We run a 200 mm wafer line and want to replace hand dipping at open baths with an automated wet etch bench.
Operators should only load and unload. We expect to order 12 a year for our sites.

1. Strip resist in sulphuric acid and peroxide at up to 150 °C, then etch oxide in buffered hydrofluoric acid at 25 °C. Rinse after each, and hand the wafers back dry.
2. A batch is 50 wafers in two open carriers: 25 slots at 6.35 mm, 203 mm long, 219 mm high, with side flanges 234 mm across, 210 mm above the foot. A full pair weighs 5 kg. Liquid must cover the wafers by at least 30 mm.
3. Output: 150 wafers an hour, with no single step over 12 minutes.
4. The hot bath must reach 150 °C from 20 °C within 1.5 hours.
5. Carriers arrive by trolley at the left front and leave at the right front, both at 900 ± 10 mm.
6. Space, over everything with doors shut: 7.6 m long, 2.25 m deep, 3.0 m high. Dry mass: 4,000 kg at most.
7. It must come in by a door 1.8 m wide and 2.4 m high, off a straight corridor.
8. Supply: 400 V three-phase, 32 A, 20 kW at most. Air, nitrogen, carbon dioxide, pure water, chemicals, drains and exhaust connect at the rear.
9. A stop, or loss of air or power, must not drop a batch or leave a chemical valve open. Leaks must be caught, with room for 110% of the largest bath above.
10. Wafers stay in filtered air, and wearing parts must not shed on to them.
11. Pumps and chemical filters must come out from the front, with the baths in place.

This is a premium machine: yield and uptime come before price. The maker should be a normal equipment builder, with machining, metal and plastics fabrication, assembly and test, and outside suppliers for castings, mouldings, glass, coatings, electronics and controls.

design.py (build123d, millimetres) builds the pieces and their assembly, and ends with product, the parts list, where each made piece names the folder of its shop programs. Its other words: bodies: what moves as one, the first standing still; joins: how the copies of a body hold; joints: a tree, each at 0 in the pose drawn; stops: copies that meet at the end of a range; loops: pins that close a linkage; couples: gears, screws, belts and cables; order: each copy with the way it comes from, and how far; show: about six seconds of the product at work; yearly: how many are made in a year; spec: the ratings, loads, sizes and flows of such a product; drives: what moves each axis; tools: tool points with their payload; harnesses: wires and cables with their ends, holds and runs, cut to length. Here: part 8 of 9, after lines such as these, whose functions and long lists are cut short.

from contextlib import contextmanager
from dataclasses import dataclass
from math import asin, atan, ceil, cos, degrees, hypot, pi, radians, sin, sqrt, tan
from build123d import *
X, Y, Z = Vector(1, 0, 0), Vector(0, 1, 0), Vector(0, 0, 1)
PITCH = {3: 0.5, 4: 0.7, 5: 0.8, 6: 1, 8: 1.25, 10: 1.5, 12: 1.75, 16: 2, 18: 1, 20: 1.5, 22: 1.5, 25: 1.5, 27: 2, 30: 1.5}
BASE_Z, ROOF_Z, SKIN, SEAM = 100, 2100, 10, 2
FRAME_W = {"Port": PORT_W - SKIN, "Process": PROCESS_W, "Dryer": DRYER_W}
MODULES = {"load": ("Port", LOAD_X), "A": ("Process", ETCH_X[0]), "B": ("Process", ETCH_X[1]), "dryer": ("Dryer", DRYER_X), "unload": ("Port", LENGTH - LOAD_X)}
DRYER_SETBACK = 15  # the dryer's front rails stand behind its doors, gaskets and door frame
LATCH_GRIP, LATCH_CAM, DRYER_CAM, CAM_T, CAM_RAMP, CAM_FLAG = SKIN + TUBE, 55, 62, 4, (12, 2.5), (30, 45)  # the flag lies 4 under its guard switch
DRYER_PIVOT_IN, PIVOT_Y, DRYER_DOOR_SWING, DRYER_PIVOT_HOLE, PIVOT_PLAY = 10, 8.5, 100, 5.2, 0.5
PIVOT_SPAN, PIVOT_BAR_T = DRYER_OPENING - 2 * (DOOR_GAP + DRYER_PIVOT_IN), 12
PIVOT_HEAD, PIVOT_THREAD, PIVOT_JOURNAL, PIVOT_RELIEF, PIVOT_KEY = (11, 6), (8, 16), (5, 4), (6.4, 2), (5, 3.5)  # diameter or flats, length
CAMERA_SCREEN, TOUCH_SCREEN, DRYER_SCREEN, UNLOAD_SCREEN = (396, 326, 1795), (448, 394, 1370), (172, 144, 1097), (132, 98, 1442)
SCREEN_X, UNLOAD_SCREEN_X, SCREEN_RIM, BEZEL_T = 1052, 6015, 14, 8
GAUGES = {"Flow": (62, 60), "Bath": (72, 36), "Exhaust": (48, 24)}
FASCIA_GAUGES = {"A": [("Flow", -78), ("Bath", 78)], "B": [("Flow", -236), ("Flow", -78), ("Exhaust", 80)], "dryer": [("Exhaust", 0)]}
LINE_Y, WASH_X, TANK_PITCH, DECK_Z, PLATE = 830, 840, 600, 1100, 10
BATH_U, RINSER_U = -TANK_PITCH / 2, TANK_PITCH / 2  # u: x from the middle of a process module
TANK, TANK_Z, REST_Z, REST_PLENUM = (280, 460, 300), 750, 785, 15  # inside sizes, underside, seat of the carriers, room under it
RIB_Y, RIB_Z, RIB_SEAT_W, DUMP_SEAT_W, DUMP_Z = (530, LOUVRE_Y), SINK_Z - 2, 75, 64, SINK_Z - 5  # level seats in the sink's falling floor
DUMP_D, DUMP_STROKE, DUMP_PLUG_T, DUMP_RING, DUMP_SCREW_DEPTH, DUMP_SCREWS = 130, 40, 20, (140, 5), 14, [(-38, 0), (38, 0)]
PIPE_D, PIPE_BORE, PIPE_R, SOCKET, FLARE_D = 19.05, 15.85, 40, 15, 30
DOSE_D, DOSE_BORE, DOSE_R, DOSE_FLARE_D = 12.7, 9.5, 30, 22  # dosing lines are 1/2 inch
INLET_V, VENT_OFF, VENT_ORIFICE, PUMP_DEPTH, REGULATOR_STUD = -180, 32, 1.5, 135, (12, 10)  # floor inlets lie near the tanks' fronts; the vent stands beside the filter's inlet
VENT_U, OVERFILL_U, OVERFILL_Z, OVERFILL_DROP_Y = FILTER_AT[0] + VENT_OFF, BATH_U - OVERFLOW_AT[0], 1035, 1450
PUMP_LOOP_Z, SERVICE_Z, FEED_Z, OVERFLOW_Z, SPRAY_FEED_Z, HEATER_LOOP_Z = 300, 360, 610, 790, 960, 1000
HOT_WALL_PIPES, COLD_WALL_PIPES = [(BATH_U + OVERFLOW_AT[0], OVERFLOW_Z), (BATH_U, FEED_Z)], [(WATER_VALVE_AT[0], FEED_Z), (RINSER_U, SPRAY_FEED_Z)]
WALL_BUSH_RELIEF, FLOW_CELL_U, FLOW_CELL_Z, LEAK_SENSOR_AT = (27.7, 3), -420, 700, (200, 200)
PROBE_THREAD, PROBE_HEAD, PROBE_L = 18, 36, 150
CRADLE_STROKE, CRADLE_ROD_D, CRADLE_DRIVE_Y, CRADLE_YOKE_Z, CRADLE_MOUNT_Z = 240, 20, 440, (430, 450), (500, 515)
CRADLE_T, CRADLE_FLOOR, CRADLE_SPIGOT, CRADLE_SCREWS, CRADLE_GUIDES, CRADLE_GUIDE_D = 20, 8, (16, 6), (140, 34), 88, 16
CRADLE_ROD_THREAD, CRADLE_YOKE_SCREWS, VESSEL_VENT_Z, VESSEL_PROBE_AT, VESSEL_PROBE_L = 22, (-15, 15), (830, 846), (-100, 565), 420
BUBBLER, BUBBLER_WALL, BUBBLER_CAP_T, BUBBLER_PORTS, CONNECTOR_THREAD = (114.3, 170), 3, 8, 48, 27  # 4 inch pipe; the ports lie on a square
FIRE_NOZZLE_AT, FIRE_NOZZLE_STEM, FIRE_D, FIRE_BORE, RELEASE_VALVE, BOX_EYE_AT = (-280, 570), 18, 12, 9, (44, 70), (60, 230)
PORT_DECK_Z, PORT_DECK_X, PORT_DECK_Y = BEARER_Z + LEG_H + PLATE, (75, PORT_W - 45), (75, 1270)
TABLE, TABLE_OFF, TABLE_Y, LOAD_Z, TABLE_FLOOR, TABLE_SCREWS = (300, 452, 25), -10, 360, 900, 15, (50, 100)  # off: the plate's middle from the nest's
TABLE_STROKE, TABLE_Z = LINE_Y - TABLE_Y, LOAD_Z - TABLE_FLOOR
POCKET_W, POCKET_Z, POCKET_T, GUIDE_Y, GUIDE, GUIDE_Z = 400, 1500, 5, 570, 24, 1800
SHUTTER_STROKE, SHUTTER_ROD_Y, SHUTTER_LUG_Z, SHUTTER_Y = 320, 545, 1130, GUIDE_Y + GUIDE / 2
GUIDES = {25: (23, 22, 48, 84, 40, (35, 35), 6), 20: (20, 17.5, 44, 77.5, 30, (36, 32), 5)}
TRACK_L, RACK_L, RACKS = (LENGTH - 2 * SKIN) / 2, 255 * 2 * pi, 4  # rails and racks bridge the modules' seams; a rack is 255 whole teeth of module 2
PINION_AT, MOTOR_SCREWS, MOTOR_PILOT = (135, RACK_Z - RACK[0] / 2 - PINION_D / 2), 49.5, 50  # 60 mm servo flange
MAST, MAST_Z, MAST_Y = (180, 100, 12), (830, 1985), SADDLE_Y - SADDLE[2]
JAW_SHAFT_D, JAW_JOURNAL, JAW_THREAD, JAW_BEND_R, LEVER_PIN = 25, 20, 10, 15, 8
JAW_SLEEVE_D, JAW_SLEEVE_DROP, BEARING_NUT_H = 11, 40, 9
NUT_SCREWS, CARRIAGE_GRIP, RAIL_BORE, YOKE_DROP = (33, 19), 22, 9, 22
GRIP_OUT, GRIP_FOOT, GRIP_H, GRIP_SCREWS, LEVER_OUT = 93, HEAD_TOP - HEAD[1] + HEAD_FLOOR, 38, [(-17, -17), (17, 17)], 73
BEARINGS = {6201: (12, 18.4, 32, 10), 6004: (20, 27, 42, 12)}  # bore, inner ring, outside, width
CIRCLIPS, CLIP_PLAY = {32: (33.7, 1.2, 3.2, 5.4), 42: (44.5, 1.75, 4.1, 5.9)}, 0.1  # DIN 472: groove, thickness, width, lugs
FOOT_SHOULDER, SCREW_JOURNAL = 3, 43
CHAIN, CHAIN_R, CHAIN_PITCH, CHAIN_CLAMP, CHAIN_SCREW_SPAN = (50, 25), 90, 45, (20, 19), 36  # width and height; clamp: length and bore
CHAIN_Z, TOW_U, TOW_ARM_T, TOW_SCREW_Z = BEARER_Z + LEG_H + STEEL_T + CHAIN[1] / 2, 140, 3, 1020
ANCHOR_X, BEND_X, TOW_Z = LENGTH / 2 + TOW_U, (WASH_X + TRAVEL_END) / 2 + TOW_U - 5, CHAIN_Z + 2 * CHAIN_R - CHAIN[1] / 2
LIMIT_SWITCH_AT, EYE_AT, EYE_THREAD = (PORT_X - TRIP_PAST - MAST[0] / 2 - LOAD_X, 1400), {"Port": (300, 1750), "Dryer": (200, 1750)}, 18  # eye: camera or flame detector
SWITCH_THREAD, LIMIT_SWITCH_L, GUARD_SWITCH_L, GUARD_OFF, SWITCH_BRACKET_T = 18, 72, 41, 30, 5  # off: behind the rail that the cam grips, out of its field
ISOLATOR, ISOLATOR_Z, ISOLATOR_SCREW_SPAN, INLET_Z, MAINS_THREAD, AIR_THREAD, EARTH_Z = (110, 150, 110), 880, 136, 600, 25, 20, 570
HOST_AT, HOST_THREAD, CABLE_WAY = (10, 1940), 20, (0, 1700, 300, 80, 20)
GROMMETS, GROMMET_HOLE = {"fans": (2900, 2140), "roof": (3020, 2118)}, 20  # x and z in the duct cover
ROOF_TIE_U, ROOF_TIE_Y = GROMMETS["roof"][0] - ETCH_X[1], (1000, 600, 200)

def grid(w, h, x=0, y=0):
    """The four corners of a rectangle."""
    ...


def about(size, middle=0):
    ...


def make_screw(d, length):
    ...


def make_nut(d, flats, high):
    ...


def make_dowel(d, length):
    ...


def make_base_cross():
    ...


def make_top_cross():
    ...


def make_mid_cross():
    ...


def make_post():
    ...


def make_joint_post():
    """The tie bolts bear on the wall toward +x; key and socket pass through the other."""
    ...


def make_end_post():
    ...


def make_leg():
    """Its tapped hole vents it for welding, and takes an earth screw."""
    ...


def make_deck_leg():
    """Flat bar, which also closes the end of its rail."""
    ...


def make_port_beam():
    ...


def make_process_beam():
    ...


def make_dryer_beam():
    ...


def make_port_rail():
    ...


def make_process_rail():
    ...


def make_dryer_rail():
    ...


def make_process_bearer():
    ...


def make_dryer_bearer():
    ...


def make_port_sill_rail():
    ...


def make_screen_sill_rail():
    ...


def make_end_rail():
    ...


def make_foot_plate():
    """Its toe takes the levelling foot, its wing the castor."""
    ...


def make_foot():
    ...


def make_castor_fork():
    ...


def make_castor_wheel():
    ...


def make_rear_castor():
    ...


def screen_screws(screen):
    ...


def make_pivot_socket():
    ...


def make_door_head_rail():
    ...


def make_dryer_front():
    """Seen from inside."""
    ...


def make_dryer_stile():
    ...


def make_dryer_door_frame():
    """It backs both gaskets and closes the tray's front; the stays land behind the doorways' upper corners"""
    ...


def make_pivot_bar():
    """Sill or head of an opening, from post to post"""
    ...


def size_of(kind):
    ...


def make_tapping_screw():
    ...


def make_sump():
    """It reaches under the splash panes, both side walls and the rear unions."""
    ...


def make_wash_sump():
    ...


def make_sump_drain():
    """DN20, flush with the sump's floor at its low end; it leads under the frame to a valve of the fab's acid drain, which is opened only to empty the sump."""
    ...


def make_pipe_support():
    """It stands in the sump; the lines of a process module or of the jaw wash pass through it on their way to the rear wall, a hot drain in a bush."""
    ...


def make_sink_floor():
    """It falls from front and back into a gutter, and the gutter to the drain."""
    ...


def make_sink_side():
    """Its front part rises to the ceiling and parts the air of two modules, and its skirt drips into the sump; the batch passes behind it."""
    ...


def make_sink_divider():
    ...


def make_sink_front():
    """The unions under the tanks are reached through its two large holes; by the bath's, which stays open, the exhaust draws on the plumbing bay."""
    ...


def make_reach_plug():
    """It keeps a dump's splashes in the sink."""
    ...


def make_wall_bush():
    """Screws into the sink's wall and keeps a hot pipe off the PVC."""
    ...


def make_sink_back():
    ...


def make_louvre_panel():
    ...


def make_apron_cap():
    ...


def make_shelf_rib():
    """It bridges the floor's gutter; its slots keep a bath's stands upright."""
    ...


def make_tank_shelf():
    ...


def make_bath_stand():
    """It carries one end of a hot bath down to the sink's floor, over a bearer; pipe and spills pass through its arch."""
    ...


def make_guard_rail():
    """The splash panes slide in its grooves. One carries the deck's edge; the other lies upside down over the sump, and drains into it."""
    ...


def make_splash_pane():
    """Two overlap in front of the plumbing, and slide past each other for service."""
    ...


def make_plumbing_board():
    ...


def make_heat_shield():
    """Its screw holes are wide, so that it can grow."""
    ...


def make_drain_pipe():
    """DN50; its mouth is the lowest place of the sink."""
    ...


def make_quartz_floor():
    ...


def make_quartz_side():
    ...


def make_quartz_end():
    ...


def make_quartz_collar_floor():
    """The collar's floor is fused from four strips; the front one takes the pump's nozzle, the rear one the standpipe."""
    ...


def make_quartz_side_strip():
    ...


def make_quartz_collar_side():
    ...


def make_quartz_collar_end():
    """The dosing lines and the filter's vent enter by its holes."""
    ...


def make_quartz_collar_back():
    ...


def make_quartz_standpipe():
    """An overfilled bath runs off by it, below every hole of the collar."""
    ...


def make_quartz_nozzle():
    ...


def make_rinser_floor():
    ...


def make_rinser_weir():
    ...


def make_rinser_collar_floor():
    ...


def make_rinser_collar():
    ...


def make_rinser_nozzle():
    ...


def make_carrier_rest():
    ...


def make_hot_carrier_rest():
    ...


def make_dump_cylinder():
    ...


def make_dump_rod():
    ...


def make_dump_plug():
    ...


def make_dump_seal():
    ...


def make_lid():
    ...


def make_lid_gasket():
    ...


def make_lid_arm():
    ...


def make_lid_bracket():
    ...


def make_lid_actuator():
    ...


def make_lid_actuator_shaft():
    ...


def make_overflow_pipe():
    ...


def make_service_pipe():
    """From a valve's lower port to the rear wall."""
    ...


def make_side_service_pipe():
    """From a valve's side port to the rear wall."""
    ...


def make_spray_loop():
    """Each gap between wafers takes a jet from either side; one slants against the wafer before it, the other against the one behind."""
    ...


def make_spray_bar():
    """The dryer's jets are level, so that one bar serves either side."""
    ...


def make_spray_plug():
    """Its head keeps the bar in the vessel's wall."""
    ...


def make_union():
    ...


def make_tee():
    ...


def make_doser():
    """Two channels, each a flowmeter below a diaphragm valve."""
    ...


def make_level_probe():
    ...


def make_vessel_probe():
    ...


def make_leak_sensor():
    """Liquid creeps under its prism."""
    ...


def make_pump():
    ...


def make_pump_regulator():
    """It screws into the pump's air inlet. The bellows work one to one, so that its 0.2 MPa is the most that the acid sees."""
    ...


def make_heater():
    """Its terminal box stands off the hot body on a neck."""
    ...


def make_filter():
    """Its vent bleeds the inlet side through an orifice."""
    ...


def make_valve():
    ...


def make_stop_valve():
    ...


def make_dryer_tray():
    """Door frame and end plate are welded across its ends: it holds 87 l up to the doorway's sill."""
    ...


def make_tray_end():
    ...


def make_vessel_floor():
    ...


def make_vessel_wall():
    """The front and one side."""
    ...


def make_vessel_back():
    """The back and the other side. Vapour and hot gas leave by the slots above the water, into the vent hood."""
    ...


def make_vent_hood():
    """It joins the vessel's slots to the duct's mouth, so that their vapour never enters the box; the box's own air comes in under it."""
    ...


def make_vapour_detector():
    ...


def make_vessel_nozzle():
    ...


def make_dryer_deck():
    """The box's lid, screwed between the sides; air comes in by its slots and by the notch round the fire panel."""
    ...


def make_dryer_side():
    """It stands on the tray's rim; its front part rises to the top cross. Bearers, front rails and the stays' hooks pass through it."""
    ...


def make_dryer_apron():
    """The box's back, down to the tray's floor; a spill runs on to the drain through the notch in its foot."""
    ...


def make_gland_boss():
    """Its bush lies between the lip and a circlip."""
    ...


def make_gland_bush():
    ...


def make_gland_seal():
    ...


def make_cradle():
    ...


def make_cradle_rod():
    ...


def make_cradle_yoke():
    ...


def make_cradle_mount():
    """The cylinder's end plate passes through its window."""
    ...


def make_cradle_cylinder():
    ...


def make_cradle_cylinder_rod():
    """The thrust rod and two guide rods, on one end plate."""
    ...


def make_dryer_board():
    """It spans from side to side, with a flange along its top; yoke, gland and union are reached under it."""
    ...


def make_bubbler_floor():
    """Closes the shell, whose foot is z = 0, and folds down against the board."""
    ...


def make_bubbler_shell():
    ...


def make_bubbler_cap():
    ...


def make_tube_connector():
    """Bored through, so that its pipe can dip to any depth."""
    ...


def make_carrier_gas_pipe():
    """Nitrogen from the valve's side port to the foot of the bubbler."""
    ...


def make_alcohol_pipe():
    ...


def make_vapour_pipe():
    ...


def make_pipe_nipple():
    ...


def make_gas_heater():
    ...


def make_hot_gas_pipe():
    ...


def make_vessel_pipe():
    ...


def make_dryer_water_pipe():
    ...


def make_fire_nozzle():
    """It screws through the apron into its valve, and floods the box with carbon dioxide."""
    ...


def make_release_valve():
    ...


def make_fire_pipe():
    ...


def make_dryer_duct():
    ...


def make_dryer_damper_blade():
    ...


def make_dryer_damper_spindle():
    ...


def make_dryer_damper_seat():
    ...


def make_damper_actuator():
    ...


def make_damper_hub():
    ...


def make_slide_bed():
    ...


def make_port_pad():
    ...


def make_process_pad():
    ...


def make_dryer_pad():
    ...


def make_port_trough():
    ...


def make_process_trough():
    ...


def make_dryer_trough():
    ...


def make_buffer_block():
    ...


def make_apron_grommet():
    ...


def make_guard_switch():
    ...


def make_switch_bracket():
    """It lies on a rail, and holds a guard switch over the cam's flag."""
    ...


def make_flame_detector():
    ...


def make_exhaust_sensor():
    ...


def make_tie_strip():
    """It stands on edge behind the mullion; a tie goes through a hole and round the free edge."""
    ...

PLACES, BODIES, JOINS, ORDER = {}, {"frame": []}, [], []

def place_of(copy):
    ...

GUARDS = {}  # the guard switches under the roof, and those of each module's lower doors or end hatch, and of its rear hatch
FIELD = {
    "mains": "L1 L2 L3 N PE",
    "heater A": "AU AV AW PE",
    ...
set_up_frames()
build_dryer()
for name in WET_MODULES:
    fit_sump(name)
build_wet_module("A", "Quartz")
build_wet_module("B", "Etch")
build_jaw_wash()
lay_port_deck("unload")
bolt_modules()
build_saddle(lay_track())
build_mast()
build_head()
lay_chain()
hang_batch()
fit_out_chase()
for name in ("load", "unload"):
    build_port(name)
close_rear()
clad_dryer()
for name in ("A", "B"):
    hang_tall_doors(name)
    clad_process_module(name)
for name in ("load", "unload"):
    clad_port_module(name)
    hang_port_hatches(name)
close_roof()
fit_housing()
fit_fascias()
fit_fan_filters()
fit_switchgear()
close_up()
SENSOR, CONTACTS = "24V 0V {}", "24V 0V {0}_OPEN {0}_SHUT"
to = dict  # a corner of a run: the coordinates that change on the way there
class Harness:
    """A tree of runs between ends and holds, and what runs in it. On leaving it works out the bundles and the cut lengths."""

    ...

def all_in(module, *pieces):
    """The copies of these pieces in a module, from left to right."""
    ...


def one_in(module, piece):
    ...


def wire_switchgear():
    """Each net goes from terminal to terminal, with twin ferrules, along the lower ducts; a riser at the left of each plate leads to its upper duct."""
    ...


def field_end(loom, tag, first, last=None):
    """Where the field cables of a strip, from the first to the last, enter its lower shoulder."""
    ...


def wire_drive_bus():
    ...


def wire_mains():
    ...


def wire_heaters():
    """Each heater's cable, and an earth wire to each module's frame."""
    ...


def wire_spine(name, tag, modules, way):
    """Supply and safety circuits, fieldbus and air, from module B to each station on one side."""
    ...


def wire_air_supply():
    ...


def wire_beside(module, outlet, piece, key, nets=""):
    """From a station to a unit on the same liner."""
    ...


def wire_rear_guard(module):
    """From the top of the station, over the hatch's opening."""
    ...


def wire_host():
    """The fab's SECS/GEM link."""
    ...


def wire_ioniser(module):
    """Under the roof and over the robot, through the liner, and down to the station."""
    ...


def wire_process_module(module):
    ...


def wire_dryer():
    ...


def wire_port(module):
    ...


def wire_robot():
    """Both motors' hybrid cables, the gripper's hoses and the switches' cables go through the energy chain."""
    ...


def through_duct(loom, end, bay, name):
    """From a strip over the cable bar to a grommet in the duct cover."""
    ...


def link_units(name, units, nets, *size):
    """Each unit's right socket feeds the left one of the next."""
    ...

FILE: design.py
def wire_roof():
    fans = [one_in(module, f"{size_of(kind).title()} fan filter") for module, (kind, _) in MODULES.items()]
    with Harness("Fans") as loom:
        strip = field_end(loom, "X2", 8, 9)
        grommet = through_duct(loom, strip, "Power", "fans")
        for fan, side in ((fans[1], 1), (fans[2], -1)):
            end = loom.socket(fan, side)
            end.entry["fitted_in_place"] = True
            loom.cable(strip, loom.run(grommet, to(y=end.at.Y), end), FIELD["fans"], 0.75, 2.2)
    for name, units in (("Left fan", fans[:2]), ("Right fan", fans[2:])):
        link_units(name, units, FIELD["fans"], 0.75, 1.3)
    with Harness("Doors and gauges") as loom:
        strip = field_end(loom, "X5", 0, 3)
        ties = [loom.tie(one_in("B", "Process roof"), (GROMMETS["roof"][0], y, ROOF_Z), Z, -Y) for y in ROOF_TIE_Y]
        front = loom.run(through_duct(loom, strip, "Control", "roof"), *ties)
        for module, switch, side in (("A", 1, 1), ("B", 2, -1)):
            end = loom.socket(GUARDS["doors"][switch], side)
            loom.cable(strip, loom.run(front, to(y=end.at.Y), end), FIELD[f"doors {module}"])
        gauges = sorted((name for kind in GAUGES for module in FASCIA_GAUGES for name in all_in(module, f"{kind} gauge")), key=lambda name: abs(place_of(name).position.X - front.at.X))
        for side in (-1, 1):
            source, last, corners = strip, front, [to(y=50)]
            for end in [loom.socket(name) for name in gauges if (place_of(name).position.X - front.at.X) * side > 0]:
                loom.run(last, *corners, to(x=end.at.X - side * 100), to(x=end.at.X, y=end.at.Y, z=ROOF_Z + 35), end)
                loom.cable(source, end, FIELD["gauges"], kind="screened cable")
                source, last, corners = end, end, [to(z=ROOF_Z + 35)]
    for name, units in (("Door A", GUARDS["doors"][:2]), ("Door B", GUARDS["doors"][2:]), ("Dryer door", GUARDS["dryer"])):
        link_units(name, units, "24V 0V CHAIN_1 CHAIN_2")


wire_switchgear()
wire_drive_bus()
wire_host()
wire_mains()
wire_heaters()
wire_spine("left", "X3", ["B", "A", "load"], -X)
wire_spine("right", "X4", ["B", "dryer", "unload"], X)
wire_air_supply()
for name in ("A", "B"):
    wire_process_module(name)
wire_dryer()
wire_beside("dryer", "side", "Flame detector", "lead", SENSOR.format("FLAME_2"))
for name in ("load", "unload"):
    wire_port(name)
    wire_beside(name, "side", "Limit switch", "lead", SENSOR.format("TRAVEL_END"))
    wire_beside(name, "net 3", "Camera", "net")
    wire_ioniser(name)
for name in MODULES:
    wire_rear_guard(name)
wire_robot()
wire_roof()


# ================================================================ materials and bought parts

IVORY, IVORY_PAINT, STAINLESS = "#dcdad0 plastic", "#dcdad0 paint", "stainless steel"
WHITE, BLACK, SMOKED, TINTED = "#f0f0ea plastic", "#26262a plastic", "#202020 clear", "#505052 clear"
MILKY, DARK, TEAL, ALUMINIUM = "#e6e8e4 plastic", "#3c3c3a plastic", "#2f6f6a paint", "aluminium 6061-T6"


def made(material, finish, *names, **more):
    return {name: {"folder": name.lower().replace(" ", "_"), "material": material, "finish": finish, **more} for name in names}


def bought(what, finish, material, grams, *threads, **more):
    return {"bought": what, "finish": finish, "material": material, "grams": grams, **({"threads": list(threads)} if threads else {}), **more}


def thread(d, at, way, length, male=False, pitch=None):
    return {"male": male, "d": d, "pitch": pitch or PITCH[d], "from": list(at), "to": list(Vector(at) + way * length)}


def tapped(d, points, way, depth):
    return [thread(d, at, way, depth) for at in points]


def latch_unit(grip, housings, cams):
    what = f"snap-in quarter-turn key latch with stops and detent, for a cut-out 22.5 with flats, grip {grip} mm"
    return {**{f"{kind} latch": bought(what, IVORY, "PA6-GF30", 20) for kind in housings}, **{f"{kind} cam": bought(what, STAINLESS, "stainless steel 430", 120) for kind in cams}}


def screen_unit(name, what, screen, grams, glass):
    case = bought(what, BLACK, "ABS", grams, *tapped(5, [(*at, 0) for at in screen_screws(screen)], Z, BEZEL_T - 1))
    return {name: case, f"{name} glass": bought(what, glass, "glass", grams // 10)}


def barrel(what, length, grams):
    return bought(what, STAINLESS, "stainless steel 316", grams, thread(SWITCH_THREAD, (0, 0, 0), -Z, length, True))


STANDARDS = {"Screw": "ISO4762", "Button screw": "ISO7380", "Dowel": "ISO2338", "Nut": "ISO4032", "Lock nut": "ISO4035", "Tapping screw": "TAPPING"}
CASTOR, TOWER = "swivel castor 65 mm 300 kg, M16 stem", "signal tower 50 mm, three LED lamps 24 V 4 W, on pole and wall bracket"
BUTTON, STOP_BUTTON = "snap-in illuminated push button 22 mm 24 V", "emergency stop button 22 mm with guard collar, latching, two break contacts 24 V"
TRACK, LIFT_GUIDE = "profile rail guide size 25, butt-jointed, with wiped blocks", "profile rail guide size 20 with wiped blocks"
RACK_SET, BALL_SCREW = "rack and pinion set, module 2: racks of 255 teeth with ends cut for butting, pinion of 30 teeth with clamp hub", "stainless ball screw 16 x 10 with flanged nut and machined ends"
TRAVEL_MOTOR = "servo motor 230 V 400 W with absolute encoder and 10:1 planetary gearhead"
LIFT_MOTOR = "servo motor 230 V 400 W with absolute encoder and 24 V spring brake"
CHECKED = "with pilot-operated check valves in both ports"
TABLE_CYLINDER, SHUTTER_CYLINDER = f"guided and cushioned rodless air cylinder 25 x 470 {CHECKED}", f"air cylinder ISO 6432 20 x 320 {CHECKED}, one switch at the top and two safety switches at the foot"
DUMP_CYLINDER, GRIP_CYLINDER = f"all-plastic air cylinder 32 x 40 {CHECKED}", f"double-acting compact air cylinder 32 x 5 {CHECKED}"
LID_ACTUATOR = f"pneumatic vane actuator 90 degrees 10 N m, PVDF-cased, {CHECKED}, stops and switches"
CRADLE_CYLINDER = "electric cylinder 400 N x 250 with two guide rods in ball bushings, stepper 24 V 60 W with brake and built-in controller"

DAMPER_ACTUATOR = "modulating damper actuator 24 V 3 W, 5 N m, 90 degrees, self-locking, with stops and clamp hub"
ISOLATOR_SWITCH, ENERGY_CHAIN = "enclosed lockable isolator switch with detents, four poles, 400 V 63 A", "energy chain 20 x 38 inside, radius 90, with end clamps"
RELEASE = "solenoid valve for carbon dioxide, normally shut, 24 V 12 W, with clamp nut for 12 mm tube"
TANK_PIECES = ("floor", "weir", "collar floor", "collar", "nozzle")
PANEL_THREAD = thread(22, (0, 0, 0), -Z, 20, True, 1.5)
PROBE_SCREW, EYE_SCREW = thread(PROBE_THREAD, (0, 0, 0), -Z, 12, True), thread(EYE_THREAD, (0, 0, 0), -Z, 16, True)

PIECES = {
    **{name: {"bought": f"{STANDARDS[kind]} {size}", "finish": STAINLESS} for name in PLACES for kind, _, size in [name.rpartition(" ")] if kind in STANDARDS},
    # frames
    **made("mild steel S235", IVORY_PAINT, "Base cross", "Top cross", "Mid cross", "Post", "Joint post", "End post", "End rail", "Port sill rail", "Screen sill rail"),
    **made("mild steel S235", IVORY_PAINT, "Port beam", "Process beam", "Dryer beam", "Port rail", "Process rail", "Dryer rail", "Foot plate", "Pivot socket", "Door head rail"),
    "Foot": bought("levelling foot M16 x 110, base 60, with lock nut", "#e6e4dc paint", "stainless steel 304", 420, thread(16, (0, 0, 130), -Z, 40, True)),
    "Castor fork": bought(CASTOR, "#454545 paint", "steel", 620, thread(16, (0, 0, 0), Z, 20, True)),
    "Castor wheel": bought(CASTOR, WHITE, "PA6", 160),
    "Rear castor": bought(f"{CASTOR}, dark wheel", "#454545 paint", "steel", 780, thread(16, (0, 0, 0), Z, 20, True)),
    # skin
    **made("PVC", IVORY, "Corner strip", "Mullion strip", "Port plinth", "Port sill", "Port header", "Screen plinth", "Screen header", "Door plinth", "Door header"),
    **made("PVC", IVORY, "End plinth", "End band", "End header", "End strip", "End panel", "Load port panel", "Unload port panel", "Control panel", "Unload panel"),
    **made("PVC", IVORY, "Filler panel", "Access cover", "Stop jamb", "Plain jamb", "Hatch", "Wide hatch", "Hatch hook", "Left door", "Right door", "Door stile", "Pivot block", "Door stop"),
    **made("PVC", IVORY, "Port roof", "Process roof", "Dryer roof", "Load rear wall", "Unload rear wall", "Mains rear wall", "Process rear wall", "Dryer rear wall"),
    **made("PVC", IVORY, "Pull", inside="#8a8a8a plastic"),
    **made("PVC", TINTED, "Window"),
    **made("foam", "grey rubber", "Door gasket", "Dryer gasket", "Meeting seal", "Wide filter gasket", "Narrow filter gasket"),
    **made("stainless steel 304", STAINLESS, "Dryer upper left door", "Dryer upper right door", "Dryer lower left door", "Dryer lower right door"),
    **made("stainless steel 304", STAINLESS, "Dryer front", "Dryer stile", "Dryer door frame", "Window frame", "Upper door back", "Lower door back", "Door stay"),
    **made("stainless steel 304", STAINLESS, "Pivot bar", threads=tapped(PIVOT_THREAD[0], [(u, PIVOT_Y, 0) for u in about(PIVOT_SPAN)], Z, PIVOT_BAR_T)),
    **made("bronze CuSn12", "bronze", "Pivot screw", threads=[thread(PIVOT_THREAD[0], (0, 0, -PIVOT_THREAD[1]), Z, PIVOT_THREAD[1] - PIVOT_RELIEF[1], True)]),
    **made("rubber EPDM", "black rubber", "Cable way guard"),
    "Dryer pane": bought("toughened safety glass 4 mm, tinted, cut to shape (EN 12150)", TINTED, "glass", 1700),
    "Glazing channel": bought("sponge rubber glazing channel 10 x 14 for 4 mm glass", "black rubber", "rubber EPDM", 90),
    **made("steel DC01", IVORY_PAINT, "Port fascia", "Fascia A", "Fascia B", "Dryer fascia", "Port hood", "Process hood", "Dryer hood"),
    **made("steel DC01", IVORY_PAINT, "Housing front", "Housing end", "Housing bulkhead", "Wide housing cover", "Narrow housing cover"),
    **made("steel DC01", "#16161a paint", "Cable duct cover"),
    "Steel pull": bought("weld-in flush pull 110 x 58, stainless", STAINLESS, "stainless steel 304", 120, inside="#606060 paint"),
    **latch_unit(LATCH_GRIP, ["Hatch", "Door"], ["Latch", "Flag"]),
    **latch_unit(LATCH_GRIP + DRYER_SETBACK, ["Dryer"], ["Dryer"]),
    "Ring nut": bought("ring nut M22 x 1.5", "#e8e4d0 plastic", "PA6-GF30", 3, thread(22, (0, 0, 0), Z, 4, pitch=1.5)),
    "Wide fan filter": bought("fan filter unit 1296 x 1016, PTFE ULPA filter, two fans, 230 V 200 W", IVORY_PAINT, "aluminium 5052-H32", 36000),
    "Narrow fan filter": bought("fan filter unit 696 x 1016, PTFE ULPA filter, 230 V 100 W", IVORY_PAINT, "aluminium 5052-H32", 21000),
    "Ioniser": bought("ionising bar 1200 with silicon emitters and built-in high-voltage unit, 24 V 10 W", WHITE, "PC", 1100),
    # instruments
    **screen_unit("Camera monitor", "panel monitor 15 inch 24 V 20 W", CAMERA_SCREEN, 3500, "#6f7570 plastic"),
    **screen_unit("Touch screen", "touch-screen panel computer 19 inch 24 V 60 W", TOUCH_SCREEN, 6500, "#c5ccd8 plastic"),
    "Dryer display": bought("snap-in fire alarm panel 24 V 8 W", BLACK, "ABS", 600, inside="#3a3c3a plastic"),
    "Unload display": bought("snap-in touch panel 4.3 inch 24 V 5 W", BLACK, "ABS", 300, inside="#3a3c3e plastic"),
    "Flow gauge": bought("snap-in flow indicator 24 V 2 W", "#94989a plastic", "ABS", 120, inside=BLACK),
    "Bath gauge": bought("snap-in panel meter 72 x 36, 24 V 3 W", "#555864 plastic", "ABS", 120, inside="#9ab4c4 plastic"),
    "Exhaust gauge": bought("snap-in pressure indicator 48 x 24, 24 V 2 W", "#555864 plastic", "ABS", 120, inside="#9ab4c4 plastic"),
    "White button": bought(BUTTON, "white plastic", "PA6", 38, inside="#77777a plastic"),
    "Red button": bought(BUTTON, "#9c1a1e plastic", "PA6", 38, inside="#77777a plastic"),
    "Large stop switch": bought(STOP_BUTTON, "#e8b020 plastic", "PA6", 95, PANEL_THREAD),
    "Small stop switch": bought(STOP_BUTTON, "#e8b020 plastic", "PA6", 70, PANEL_THREAD),
    "Stop mushroom": bought(STOP_BUTTON, "#a8222c plastic", "PA6", 15),
    "Sounder": bought("snap-in panel sounder 24 V 4 W", "#908c8c plastic", "ABS", 200),
    "Tower bracket": bought(TOWER, IVORY, "ABS", 340),
    "Green lamp": bought(TOWER, "#12805a plastic", "PC", 50),
    "Amber lamp": bought(TOWER, "#e08a10 plastic", "PC", 50),
    "Red lamp": bought(TOWER, "#a81820 plastic", "PC", 50),
    # wet modules
    **made("PVC", IVORY, "Sump", "Wash sump", "Sink floor", "Sink side", "Louvre panel", "Apron cap", "Shelf rib", "Tank shelf"),
    **made("PVC", IVORY, "Guard rail", "Sink divider", "Rinser deck", "Plumbing board", "Lid bracket", "Port liner", "Process liner", "Dryer liner"),
    **made("PVC", IVORY, "Wash valve board"),
    **made("PVC", IVORY, "Pipe support", threads=tapped(FLARE_D, [(BATH_U, SERVICE_Z, 0)], Z, PLATE)),
    **made("PVC", IVORY, "Sink back", threads=tapped(FLARE_D, [(OVERFILL_U, OVERFLOW_Z, 0)], Z, PLATE)),
    **made("PVC", "clear", "Splash pane"),
    "Reach plug": bought("sealing plug with grip, for a hole of 120 in a wall of 10", "black rubber", "rubber EPDM", 250),
    **made("PVC", "grey plastic", "Drain pipe", "Sump drain", "Exhaust duct", "Exhaust damper seat", "Exhaust damper spindle", "Exhaust damper blade"),
    "Damper actuator": bought(DAMPER_ACTUATOR, "#e07020 plastic", "PC-ABS", 430),
    "Damper hub": bought(DAMPER_ACTUATOR, STAINLESS, "stainless steel 304", 120),
    **made("quartz glass", "clear", *[f"Quartz {plate}" for plate in ("floor", "side", "end", "collar floor", "side strip", "collar side", "collar end", "collar back", "nozzle", "standpipe")]),
    **made("PVDF", WHITE, *[f"Etch {piece}" for piece in TANK_PIECES], "Bath deck", "Lid", "Lid arm"),
    **made("HDPE", WHITE, *[f"Rinser {piece}" for piece in TANK_PIECES], "Dump plug", "Wash floor", "Wash wall"),
    **made("PTFE", WHITE, "Bath stand", "Carrier rest", "Hot carrier rest", "Gland bush", "Heat shield", "Union plate"),
    **made("PTFE", WHITE, "Wall bush", threads=[thread(FLARE_D, (0, 0, WALL_BUSH_RELIEF[1]), Z, PLATE, True)]),
    **made("PVC", IVORY, "Sink front", threads=tapped(FLARE_D, [(*at, 0) for at in HOT_WALL_PIPES], Z, PLATE)),
    **made("rubber FKM", "black rubber", "Lid gasket"),
    **made("PFA", MILKY, "Spray bar", "Spray plug"),
    **made("PFA", MILKY, "Overflow pipe", "Pump pipe", "Heater pipe", "Filter pipe", "Bath feed pipe", "Vent pipe", "Overfill pipe", "Spray feed pipe", "Service pipe", flexible=True),
    **made("PFA", MILKY, "Wash feed pipe", "Wash drain pipe", "Hot gas pipe", "Vessel pipe", "Dryer water pipe", "Side service pipe", flexible=True),
    **made("PFA", MILKY, "Chemical pipe", "Dosing pipe", "Carrier gas pipe", "Alcohol pipe", "Vapour pipe", "Pipe nipple", "Spray loop", flexible=True),
    "Union": bought("PFA flare union 3/4 inch with clamp nuts", MILKY, "PFA", 50),
    "Tee": bought("PFA flare tee 3/4 inch with clamp nuts", MILKY, "PFA", 95),
    "Bulkhead union": bought("PFA flare bulkhead union 3/4 inch with clamp nuts", MILKY, "PFA", 85, thread(FLARE_D, (0, 0, 0), -Z, 20, True, 1.5)),
    "Chemical union": bought("PFA flare bulkhead union 1/2 inch with clamp nuts", MILKY, "PFA", 50, thread(DOSE_FLARE_D, (0, 0, 0), -Z, 20, True)),
    "Tube connector": bought("bored-through PFA connector 3/4 inch, M27 x 2, with clamp nut", MILKY, "PFA", 30, thread(CONNECTOR_THREAD, (0, 0, 0), -Z, 12, True)),
    "Doser": bought("PFA dosing block: two flowmeters 24 V 3 W and two air-operated valves, sprung shut, 1/2 inch flare clamp nuts", MILKY, "PFA", 1500),
    "Flow cell": bought("clip-on ultrasonic flow sensor with clamp for 3/4 inch PFA tube, 24 V 2 W", BLACK, "PPS-GF40", 160),
    "Temperature probe": bought("PFA-sheathed duplex Pt100 probe, 200 C", MILKY, "PFA", 45, PROBE_SCREW),
    "Level probe": bought("PFA-sheathed capacitive level probe 150 long, 200 C, 24 V 1 W", MILKY, "PFA", 70, PROBE_SCREW),
    "Vessel probe": bought("PFA-sheathed level and temperature probe 420 long, 24 V 1 W", MILKY, "PFA", 140, PROBE_SCREW),
    "Resistivity probe": bought("resistivity cell to 18 megohm cm with transmitter 24 V 1 W", WHITE, "PVDF", 80, PROBE_SCREW),
    "Leak sensor": bought("optical leak sensor 24 V 0.5 W in a self-adhesive PVC holder", MILKY, "PVC", 25),
    "Pump": bought("air-driven PTFE bellows pump 20 l/min with air shuttle, 180 C, flare clamp nuts", WHITE, "PTFE", 6500, thread(REGULATOR_STUD[0], (0, 0, PUMP_DEPTH), -Z, REGULATOR_STUD[1], pitch=1.5)),
    "Pump regulator": bought("relieving air regulator with gauge, locked at 0.2 MPa, stud M12 x 1.5", BLACK, "PBT-GF30", 160, thread(REGULATOR_STUD[0], (0, 0, 0), -Z, REGULATOR_STUD[1], True, 1.5)),
    "Heater": bought("in-line PFA liquid heater 400 V 6 kW with thermostat and thermal cut-out, flare clamp nuts", WHITE, "PFA", 5500),
    "Filter": bought("PFA filter housing with 0.1 um PTFE cartridge and vent orifice, flare clamp nuts", MILKY, "PFA", 2200),
    "Valve": bought("air-operated PFA manifold valve 3/4 inch, three ports, two diaphragms sprung shut, each with a lockable needle that sets its flow, flare clamp nuts", MILKY, "PFA", 850),
    "Stop valve": bought("air-operated PFA diaphragm valve 3/4 inch, sprung shut, flare clamp nuts", MILKY, "PFA", 750),
    "Gas heater": bought("in-line nitrogen heater 230 V 2 kW with thermostat and thermal cut-out, flare clamp nuts", STAINLESS, "stainless steel 316L", 3000),
    "Dump cylinder": bought(DUMP_CYLINDER, WHITE, "PP", 350),
    "Dump rod": bought(DUMP_CYLINDER, WHITE, "PVDF", 40, thread(12, (0, 0, TANK_Z - DUMP_PLUG_T - DUMP_Z), Z, 10, True)),
    "Dump seal": bought("O-ring 140 x 5, 55 Shore A", "black rubber", "rubber FKM", 17),
    "Lid actuator": bought(LID_ACTUATOR, WHITE, "PVDF", 1100),
    "Lid actuator shaft": bought(LID_ACTUATOR, STAINLESS, "stainless steel 316", 75),
    # dryer
    **made("stainless steel 304", STAINLESS, "Dryer tray", "Dryer board", "Dryer side", "Dryer apron", "Dryer duct", "Tray end", "Cradle yoke"),
    **made("stainless steel 316L", STAINLESS, "Vessel floor", "Vessel wall", "Vessel back", "Vent hood", "Vessel nozzle", "Dryer deck", "Gland boss", "Cradle", "Cradle rod"),
    **made("stainless steel 316L", STAINLESS, "Bubbler floor", "Bubbler shell", "Bubbler cap", "Fire pipe"),
    **made("stainless steel 304", STAINLESS, "Dryer damper seat", "Dryer damper spindle", "Dryer damper blade"),
    "Release valve": bought(RELEASE, STAINLESS, "stainless steel 316", 1100, thread(DOSE_FLARE_D, (0, 0, 0), Z, FIRE_NOZZLE_STEM)),
    "Fire nozzle": bought("carbon dioxide nozzle M22 x 1.5", STAINLESS, "stainless steel 316", 150, thread(DOSE_FLARE_D, (0, 0, 0), -Z, FIRE_NOZZLE_STEM, True)),
    "Fire union": bought("compression bulkhead union 1/2 inch with clamp nuts", STAINLESS, "stainless steel 316", 190, thread(DOSE_FLARE_D, (0, 0, 0), -Z, 20, True)),
    "Gland seal": {"bought": "ORING 20x3", "material": "rubber EPDM", "finish": "black rubber"},
    "Cradle cylinder": bought(CRADLE_CYLINDER, "aluminium", ALUMINIUM, 5600, *tapped(6, [(*at, 0) for at in grid(*CRADLE_SCREWS)], Z, 14)),
    "Cradle cylinder rod": bought(CRADLE_CYLINDER, STAINLESS, "stainless steel 304", 2400, *tapped(8, [(0, y, CRADLE_YOKE_Z[1] - CRADLE_MOUNT_Z[1]) for y in CRADLE_YOKE_SCREWS], Z, 15)),
    # ports
    **made("PVC", IVORY, "Load deck", "Unload deck"),
    **made("PVC", DARK, "Pocket roof", "Shutter guide", "Shutter lug"),
    **made("PVC", SMOKED, "Pocket side", "Shutter"),
    **made("PVDF", WHITE, "Table", "Table handle"),
    **made("stainless steel 316L", STAINLESS, "Table clamp"),
    "Table cylinder": bought(TABLE_CYLINDER, "aluminium", ALUMINIUM, 4200),
    "Table slider": bought(TABLE_CYLINDER, "aluminium", ALUMINIUM, 700, *tapped(6, [(*at, TABLE_Z - PORT_DECK_Z) for at in grid(*TABLE_SCREWS)], -Z, 15)),
    "Carrier sensor": bought("diffuse photoelectric sensor 24 V", BLACK, "PBT-GF30", 40),
    "Light curtain": bought("slim safety light curtain, 14 mm resolution, 8 ms, two outputs, 24 V 2 W, in a PVC holder", BLACK, "PVC", 230),
    "Shutter cylinder": bought(SHUTTER_CYLINDER, STAINLESS, "stainless steel 304", 330, thread(22, (0, 0, 0), -Z, 20, True, 1.5)),
    "Shutter rod": bought(SHUTTER_CYLINDER, STAINLESS, "stainless steel 304", 180, thread(8, (0, 0, SHUTTER_LUG_Z - POCKET_Z - PLATE), Z, 20, True)),
    # robot
    **made("mild steel S235", IVORY_PAINT, "Leg", "Deck leg", "Slide bed", "Buffer block", "Cradle mount", *[f"{kind} pad" for kind in FRAME_W]),
    **made("steel DC01", IVORY_PAINT, *[f"{kind} trough" for kind in FRAME_W]),
    **made(ALUMINIUM, "aluminium", "Saddle", "Motor plate", "Foot block", "Top block", "Carriage"),
    **made(ALUMINIUM, TEAL, "Mast", "Head"),
    **made("aluminium 5052-H32", TEAL, "Mast cover", "Head lid"),
    **made("bronze CuSn12", "bronze", "Grip yoke"),
    **made("stainless steel 304", STAINLESS, "Jaw lever"),
    **made("stainless steel 316L", "#2f6f6a plastic", "Jaw shaft", "Jaw frame"),  # coated with resin-bonded PTFE, whose stoving at 220 C the sleeves bear
    "Jaw sleeve": bought("PFA heat-shrink tube 12.7, wall 0.5", MILKY, "PFA", 34, flexible=True),
    "Track rail": bought(TRACK, "steel", "steel", round(3.2 * TRACK_L)),
    "Track block": bought(TRACK, "steel", "steel", 510, *tapped(6, [(*at, GUIDES[25][4]) for at in grid(*GUIDES[25][5])], -Z, 11)),
    "Rack": bought(RACK_SET, "blackened steel", "steel C45", round(4.1 * RACK_L)),
    "Pinion": bought(RACK_SET, "blackened steel", "steel C45", 560),
    "Travel motor": bought(TRAVEL_MOTOR, "black paint", ALUMINIUM, 2300),
    "Travel motor shaft": bought(TRAVEL_MOTOR, "steel", "steel", 140),
    "Travel buffer": bought("rubber buffer 30 x 30 with M8 stud", "black rubber", "rubber NR", 45, thread(8, (0, 0, 0), -Z, 20, True)),
    "Lift buffer": bought("rubber buffer 20 x 20 with M6 stud", "black rubber", "rubber NR", 15, thread(6, (0, 0, 0), -Z, 12, True)),
    "Lift rail": bought(LIFT_GUIDE, "steel", "steel", 1750),
    "Lift block": bought(LIFT_GUIDE, "steel", "steel", 300, *tapped(5, [(*at, GUIDES[20][4]) for at in grid(*GUIDES[20][5])], -Z, 9)),
    "Ball screw": bought(BALL_SCREW, STAINLESS, "stainless steel 440C", 1300, thread(12, (0, 0, -SCREW_JOURNAL), Z, SCREW_JOURNAL - 19, True, 1)),
    "Ball nut": bought(BALL_SCREW, STAINLESS, "stainless steel 440C", 250),
    "Bearing nut": bought("slotted bearing lock nut KMK 4 with locking insert, M20 x 1", STAINLESS, "stainless steel 304", 30, thread(JAW_JOURNAL, (0, 0, 0), Z, BEARING_NUT_H, pitch=1)),
    "Coupling": bought("bellows coupling with clamp hubs, bores 14 and 10", "aluminium", ALUMINIUM, 55),
    "Lift motor": bought(LIFT_MOTOR, "black paint", ALUMINIUM, 1600, *tapped(5, [(*at, 0) for at in grid(MOTOR_SCREWS, MOTOR_SCREWS)], -Z, 17)),
    "Lift motor shaft": bought(LIFT_MOTOR, "steel", "steel", 70),
    "Grip cylinder": bought(GRIP_CYLINDER, "aluminium", ALUMINIUM, 150),
    "Grip rod": bought(GRIP_CYLINDER, STAINLESS, "stainless steel 304", 70, thread(8, (0, 0, -GRIP_FOOT - YOKE_DROP), Z, 12, True)),
    "Purge restrictor": bought("push-in orifice 0.3 mm with sintered diffuser, M5 stud", STAINLESS, "stainless steel 316", 9, thread(5, (0, 0, 0), -Z, 6, True)),
    **{f"Bearing {size} {ring}": {"bought": f"BEARING {size}"} for size in BEARINGS for ring in ("inner", "outer")},
    **{f"Circlip {size}": bought(f"internal circlip DIN 472, {size} x {t}", STAINLESS, "stainless steel 301", round(size * t / 14)) for size, (_, t, *_) in CIRCLIPS.items()},
    # switchgear
    **made("steel DC01", IVORY_PAINT, "Gear plate"),
    **made("mild steel S235", IVORY_PAINT, "Cable bar", "Tie strip", "Switch bracket", "Process bearer", "Dryer bearer"),
    **made("FR4", "green plastic", "Interface board"),
    "DIN rail": bought("mounting rail TH35 x 7.5, 1200 long", "zinc steel", "steel", 400),
    "End clamp": bought("snap-on end clamp for rail TH35, with locking screw", "grey plastic", "PA6", 15),
    "Wiring duct": bought("self-adhesive slotted wiring duct 60 x 80 with lid", "grey plastic", "PVC", 750),
    "Board holder": bought("snap-in rail holder for a board 160 x 80", "#3a8a50 plastic", "PA6", 90),
    "Main isolator": bought(ISOLATOR_SWITCH, "#e8c020 plastic", "PA6", 900),
    "Isolator knob": bought(ISOLATOR_SWITCH, "#a8222c plastic", "PA6", 50),
    "Mains gland": bought("cable gland M25 x 1.5 for 11 to 17 mm", "grey plastic", "PA6", 22, thread(MAINS_THREAD, (0, 0, 0), -Z, 22, True)),
    "Control breakers": bought("two circuit breakers 230 V C6, live and neutral, on a comb bar", "grey plastic", "PA6", 460),
    "Breaker group": bought("circuit breakers on a comb bar, 400 V: two C13 of three poles, two C10 of live and neutral", "grey plastic", "PA6", 1200),
    "Contactor": bought("safety contactor 400 V 40 A with mirror contact, coil 24 V 6 W", "grey plastic", "PA6", 600),
    "Heater relay": bought("solid-state relay on heat sink 400 V 20 A, input 24 V", BLACK, ALUMINIUM, 650),
    "Power supply": bought("power supply 230 V to 24 V 20 A", "aluminium", ALUMINIUM, 1300),
    "Backup supply": bought("capacitor backup supply 24 V 20 A, 8 kJ", "aluminium", ALUMINIUM, 1600),
    "Fuse module": bought("electronic fuse 24 V, eight channels of 2 to 6 A", "grey plastic", "PA6", 200),
    "Terminal strip": bought("spring terminals to 10 mm2, two-tier for signals, with earth terminals, bridges and end clamps", "grey plastic", "PA6", 240),
    "Earth screw M6x10": bought("earth screw M6 x 10 with captive toothed lock washer", STAINLESS, "stainless steel 304", 5, thread(6, (0, 0, 0), -Z, 10, True)),
    "PLC": bought("PLC 24 V 25 W with digital and RS-485 modules and an eight-port fieldbus switch", "dark grey plastic", "PC-ABS", 1300),
    "Safety relay": bought("modular safety relay 24 V 6 W, twenty-two two-channel inputs, contacts 6 A", "#e8c020 plastic", "PA6", 700),
    "Servo drive": bought("servo amplifier 230 V 400 W with safe torque off and brake output", "dark grey plastic", "PC-ABS", 1000),
    # pilot air, switches and cable ways
    **made("stainless steel 304", STAINLESS, "Tow arm"),
    "Station": bought("fieldbus station 24 V 20 W: ten solenoid pilot valves with a two-channel safe shut-off, digital, analogue and Pt100 terminals, three network ports", "dark grey plastic", ALUMINIUM, 2600),
    "Air unit": bought("air filter and regulator 0.5 MPa with dump valve and pressure switch 24 V 3 W, five outlets", "aluminium", ALUMINIUM, 1200),
    "Air inlet": bought("push-in bulkhead fitting M20 x 1.5 for 12 mm hose", STAINLESS, "stainless steel 304", 110, thread(AIR_THREAD, (0, 0, 0), -Z, 22, True)),
    "Host socket": bought("RJ45 feed-through socket M20 x 1.5", BLACK, "PA6", 20, thread(HOST_THREAD, (0, 0, 0), -Z, 22, True)),
    "Guard switch": barrel("inductive safety switch M18, range 12 mm, two channels in series, 24 V 1 W", GUARD_SWITCH_L, 70),
    "Limit switch": barrel("inductive proximity sensor M18 x 72, range 8 mm on all metals (factor 1), 24 V 0.3 W", LIMIT_SWITCH_L, 70),
    "Home switch": barrel("short inductive proximity sensor M18, range 5 mm on all metals (factor 1), 24 V 0.3 W", MAST[2], 25),
    "Camera": bought("sealed dome camera, powered by its network cable, 3 W", BLACK, "PC", 130, EYE_SCREW),
    "Flame detector": bought("sealed infrared flame detector 24 V 1 W", "#a8222c plastic", "PP", 80, EYE_SCREW),
    "Exhaust sensor": bought("suction transmitter 0 to 500 Pa, 4 to 20 mA, with a contact that opens at low suction, 24 V 0.5 W", WHITE, "PVDF", 60, PROBE_SCREW),
    "Vapour detector": bought("flameproof alcohol vapour detector, 4 to 20 mA, with a contact that opens at 20% LEL, 24 V 2 W", STAINLESS, "stainless steel 316", 450, PROBE_SCREW),
    **made("UHMW-PE", WHITE, "Glide bar"),
    "Duct grommet": bought("sleeve grommet for a hole of 20 in 1.5 mm sheet", "black rubber", "rubber EPDM", 4),
    "Head grommet": bought("sleeve grommet for a hole of 20 in 2 mm sheet", "black rubber", "rubber FKM", 6),
    "Apron grommet": bought("sleeve grommet for a hole of 20 in 3 mm sheet", "black rubber", "rubber EPDM", 5),
    "Energy chain": bought(ENERGY_CHAIN, BLACK, "PA6-GF30", 1500, *tapped(5, [(ANCHOR_X, y, -CHAIN[1] / 2) for y in about(CHAIN_SCREW_SPAN)], Z, 14)),
    "Energy chain end": bought(ENERGY_CHAIN, BLACK, "PA6-GF30", 230, *tapped(5, [(WASH_X + TOW_U, y, TOW_Z - CHAIN_Z) for y in about(CHAIN_SCREW_SPAN)], Z, 14)),
    # the batch
    "Carrier": bought("PFA process carrier for 25 wafers of 200 mm", MILKY, "PFA", 1100, prop=True),
    "Wafer": bought("silicon wafer 200 mm", "#5a6070 paint", "silicon", 53, prop=True),
}


def copies(name, piece):
    return [at * piece for at in PLACES[name]]


if __name__ == "__main__":
    assembly = Compound(children=[
        *copies("Base cross", make_base_cross()),  # Base cross
        *copies("Port beam", make_port_beam()),  # Port beam
        *copies("Post", make_post()),  # Post
        *copies("Joint post", make_joint_post()),  # Joint post
        *copies("Mid cross", make_mid_cross()),  # Mid cross
        *copies("Top cross", make_top_cross()),  # Top cross
        *copies("Port rail", make_port_rail()),  # Port rail
        *copies("Port sill rail", make_port_sill_rail()),  # Port sill rail
        *copies("Screen sill rail", make_screen_sill_rail()),  # Screen sill rail
        *copies("End post", make_end_post()),  # End post
        *copies("End rail", make_end_rail()),  # End rail
        *copies("Switch bracket", make_switch_bracket()),  # Switch bracket
        *copies("Tie strip", make_tie_strip()),  # Tie strip
        *copies("Port pad", make_port_pad()),  # Port pad
        *copies("Leg", make_leg()),  # Leg
        *copies("Port trough", make_port_trough()),  # Port trough
        *copies("Deck leg", make_deck_leg()),  # Deck leg
        *copies("Slide bed", make_slide_bed()),  # Slide bed
        *copies("Buffer block", make_buffer_block()),  # Buffer block
        *copies("Foot plate", make_foot_plate()),  # Foot plate
        *copies("Dowel 8x40", make_dowel(8, 40)),  # Dowel 8x40
        *copies("Foot", make_foot()),  # Foot
        *copies("Castor fork", make_castor_fork()),  # Castor fork
        *copies("Castor wheel", make_castor_wheel()),  # Castor wheel
        *copies("Rear castor", make_rear_castor()),  # Rear castor
        *copies("Process rail", make_process_rail()),  # Process rail
        *copies("Process beam", make_process_beam()),  # Process beam
        *copies("Door head rail", make_door_head_rail()),  # Door head rail
        *copies("Process bearer", make_process_bearer()),  # Process bearer
        *copies("Pivot socket", make_pivot_socket()),  # Pivot socket
        *copies("Process pad", make_process_pad()),  # Process pad
        *copies("Process trough", make_process_trough()),  # Process trough
        *copies("Dryer beam", make_dryer_beam()),  # Dryer beam
        *copies("Nut M10", make_nut(10, 16, 8.4)),  # Nut M10
        *copies("Dryer tray", make_dryer_tray()),  # Dryer tray
        *copies("Tray end", make_tray_end()),  # Tray end
        *copies("Vessel nozzle", make_vessel_nozzle()),  # Vessel nozzle
        *copies("Dryer bearer", make_dryer_bearer()),  # Dryer bearer
        *copies("Dryer side", make_dryer_side()),  # Dryer side
        *copies("Cradle mount", make_cradle_mount()),  # Cradle mount
        *copies("Dryer board", make_dryer_board()),  # Dryer board
        *copies("Dryer apron", make_dryer_apron()),  # Dryer apron
        *copies("Dryer rail", make_dryer_rail()),  # Dryer rail
        *copies("Dryer door frame", make_dryer_door_frame()),  # Dryer door frame
        *copies("Pivot bar", make_pivot_bar()),  # Pivot bar
        *copies("Dryer stile", make_dryer_stile()),  # Dryer stile
        *copies("Dryer front", make_dryer_front()),  # Dryer front
        *copies("Dryer pad", make_dryer_pad()),  # Dryer pad
        *copies("Dryer trough", make_dryer_trough()),  # Dryer trough
        *copies("Vessel floor", make_vessel_floor()),  # Vessel floor
        *copies("Vessel wall", make_vessel_wall()),  # Vessel wall
        *copies("Vessel back", make_vessel_back()),  # Vessel back
        *copies("Vent hood", make_vent_hood()),  # Vent hood
        *copies("Gland boss", make_gland_boss()),  # Gland boss
        *copies("Tee", make_tee()),  # Tee
        *copies("Spray bar", make_spray_bar()),  # Spray bar
        *copies("Spray plug", make_spray_plug()),  # Spray plug
        *copies("Gland bush", make_gland_bush()),  # Gland bush
        *copies("Gland seal", make_gland_seal()),  # Gland seal
        *copies("Union", make_union()),  # Union
        *copies("Cradle cylinder", make_cradle_cylinder()),  # Cradle cylinder
        *copies("Cradle cylinder rod", make_cradle_cylinder_rod()),  # Cradle cylinder rod
        *copies("Screw M6x25", make_screw(6, 25)),  # Screw M6x25
        *copies("Cradle", make_cradle()),  # Cradle
        *copies("Cradle rod", make_cradle_rod()),  # Cradle rod
        *copies("Cradle yoke", make_cradle_yoke()),  # Cradle yoke
        *copies("Screw M8x25", make_screw(8, 25)),  # Screw M8x25
        *copies("Apron grommet", make_apron_grommet()),  # Apron grommet
        *copies("Valve", make_valve()),  # Valve
        *copies("Screw M6x16", make_screw(6, 16)),  # Screw M6x16
        *copies("Gas heater", make_gas_heater()),  # Gas heater
        *copies("Stop valve", make_stop_valve()),  # Stop valve
        *copies("Bubbler floor", make_bubbler_floor()),  # Bubbler floor
        *copies("Bubbler shell", make_bubbler_shell()),  # Bubbler shell
        *copies("Bubbler cap", make_bubbler_cap()),  # Bubbler cap
        *copies("Level probe", make_level_probe()),  # Level probe
        *copies("Tube connector", make_tube_connector()),  # Tube connector
        *copies("Service pipe", make_service_pipe()),  # Service pipe
        *copies("Pipe nipple", make_pipe_nipple()),  # Pipe nipple
        *copies("Hot gas pipe", make_hot_gas_pipe()),  # Hot gas pipe
        *copies("Carrier gas pipe", make_carrier_gas_pipe()),  # Carrier gas pipe
        *copies("Alcohol pipe", make_alcohol_pipe()),  # Alcohol pipe
        *copies("Vapour pipe", make_vapour_pipe()),  # Vapour pipe
        *copies("Vessel pipe", make_vessel_pipe()),  # Vessel pipe
        *copies("Dryer water pipe", make_dryer_water_pipe()),  # Dryer water pipe
        *copies("Side service pipe", make_side_service_pipe()),  # Side service pipe
        *copies("Leak sensor", make_leak_sensor()),  # Leak sensor
        *copies("Vapour detector", make_vapour_detector()),  # Vapour detector
        *copies("Fire nozzle", make_fire_nozzle()),  # Fire nozzle
        *copies("Release valve", make_release_valve()),  # Release valve
        *copies("Fire pipe", make_fire_pipe()),  # Fire pipe
        *copies("Guard switch", make_guard_switch()),  # Guard switch
        *copies("Dryer deck", make_dryer_deck()),  # Dryer deck
        *copies("Flame detector", make_flame_detector()),  # Flame detector
        *copies("Tapping screw 4.2x9.5", make_tapping_screw()),  # Tapping screw 4.2x9.5
        *copies("Vessel probe", make_vessel_probe()),  # Vessel probe
        *copies("Lid gasket", make_lid_gasket()),  # Lid gasket
        *copies("Lid bracket", make_lid_bracket()),  # Lid bracket
        *copies("Screw M5x30", make_screw(5, 30)),  # Screw M5x30
        *copies("Lid", make_lid()),  # Lid
        *copies("Lid arm", make_lid_arm()),  # Lid arm
        *copies("Lid actuator", make_lid_actuator()),  # Lid actuator
        *copies("Lid actuator shaft", make_lid_actuator_shaft()),  # Lid actuator shaft
        *copies("Screw M6x20", make_screw(6, 20)),  # Screw M6x20
        *copies("Dowel 5x36", make_dowel(5, 36)),  # Dowel 5x36
        *copies("Dowel 12x40", make_dowel(12, 40)),  # Dowel 12x40
        *copies("Exhaust sensor", make_exhaust_sensor()),  # Exhaust sensor
        *copies("Dryer duct", make_dryer_duct()),  # Dryer duct
        *copies("Dryer damper seat", make_dryer_damper_seat()),  # Dryer damper seat
        *copies("Dryer damper spindle", make_dryer_damper_spindle()),  # Dryer damper spindle
        *copies("Dryer damper blade", make_dryer_damper_blade()),  # Dryer damper blade
        *copies("Damper actuator", make_damper_actuator()),  # Damper actuator
        *copies("Damper hub", make_damper_hub()),  # Damper hub
        *copies("Screw M5x16", make_screw(5, 16)),  # Screw M5x16
        *copies("Sump", make_sump()),  # Sump
        *copies("Wash sump", make_wash_sump()),  # Wash sump
        *copies("Sump drain", make_sump_drain()),  # Sump drain

        *copies("Pipe support", make_pipe_support()),  # Pipe support
        *copies("Sink floor", make_sink_floor()),  # Sink floor
        *copies("Sink side", make_sink_side()),  # Sink side
        *copies("Shelf rib", make_shelf_rib()),  # Shelf rib
        *copies("Sink front", make_sink_front()),  # Sink front
        *copies("Sink back", make_sink_back()),  # Sink back
        *copies("Tank shelf", make_tank_shelf()),  # Tank shelf
        *copies("Wall bush", make_wall_bush()),  # Wall bush
        *copies("Sink divider", make_sink_divider()),  # Sink divider
        *copies("Louvre panel", make_louvre_panel()),  # Louvre panel
        *copies("Apron cap", make_apron_cap()),  # Apron cap
        *copies("Plumbing board", make_plumbing_board()),  # Plumbing board
        *copies("Guard rail", make_guard_rail()),  # Guard rail
        *copies("Splash pane", make_splash_pane()),  # Splash pane
        *copies("Reach plug", make_reach_plug()),  # Reach plug
        *copies("Drain pipe", make_drain_pipe()),  # Drain pipe
        *copies("Dump cylinder", make_dump_cylinder()),  # Dump cylinder
        *copies("Dump rod", make_dump_rod()),  # Dump rod
        *copies("Dump plug", make_dump_plug()),  # Dump plug
        *copies("Dump seal", make_dump_seal()),  # Dump seal
        *copies("Bath stand", make_bath_stand()),  # Bath stand
        *copies("Quartz floor", make_quartz_floor()),  # Quartz floor
        *copies("Quartz side", make_quartz_side()),  # Quartz side
        *copies("Quartz end", make_quartz_end()),  # Quartz end
        *copies("Quartz side strip", make_quartz_side_strip()),  # Quartz side strip
        *copies("Quartz collar floor", make_quartz_collar_floor()),  # Quartz collar floor
        *copies("Quartz collar side", make_quartz_collar_side()),  # Quartz collar side
        *copies("Quartz collar end", make_quartz_collar_end()),  # Quartz collar end
        *copies("Quartz collar back", make_quartz_collar_back()),  # Quartz collar back
        *copies("Quartz standpipe", make_quartz_standpipe()),  # Quartz standpipe
        *copies("Quartz nozzle", make_quartz_nozzle()),  # Quartz nozzle
        *copies("Rinser floor", make_rinser_floor()),  # Rinser floor
        *copies("Rinser weir", make_rinser_weir()),  # Rinser weir
        *copies("Rinser collar floor", make_rinser_collar_floor()),  # Rinser collar floor
        *copies("Rinser collar", make_rinser_collar()),  # Rinser collar
        *copies("Rinser nozzle", make_rinser_nozzle()),  # Rinser nozzle
        *copies("Spray loop", make_spray_loop()),  # Spray loop
        *copies("Hot carrier rest", make_hot_carrier_rest()),  # Hot carrier rest
        *copies("Carrier rest", make_carrier_rest()),  # Carrier rest
        *copies("Heat shield", make_heat_shield()),  # Heat shield
        *copies("Pump", make_pump()),  # Pump
        *copies("Pump regulator", make_pump_regulator()),  # Pump regulator
        *copies("Heater", make_heater()),  # Heater
        *copies("Filter", make_filter()),  # Filter
        *copies("Doser", make_doser()),  # Doser
        *copies("Overflow pipe", make_overflow_pipe()),  # Overflow pipe
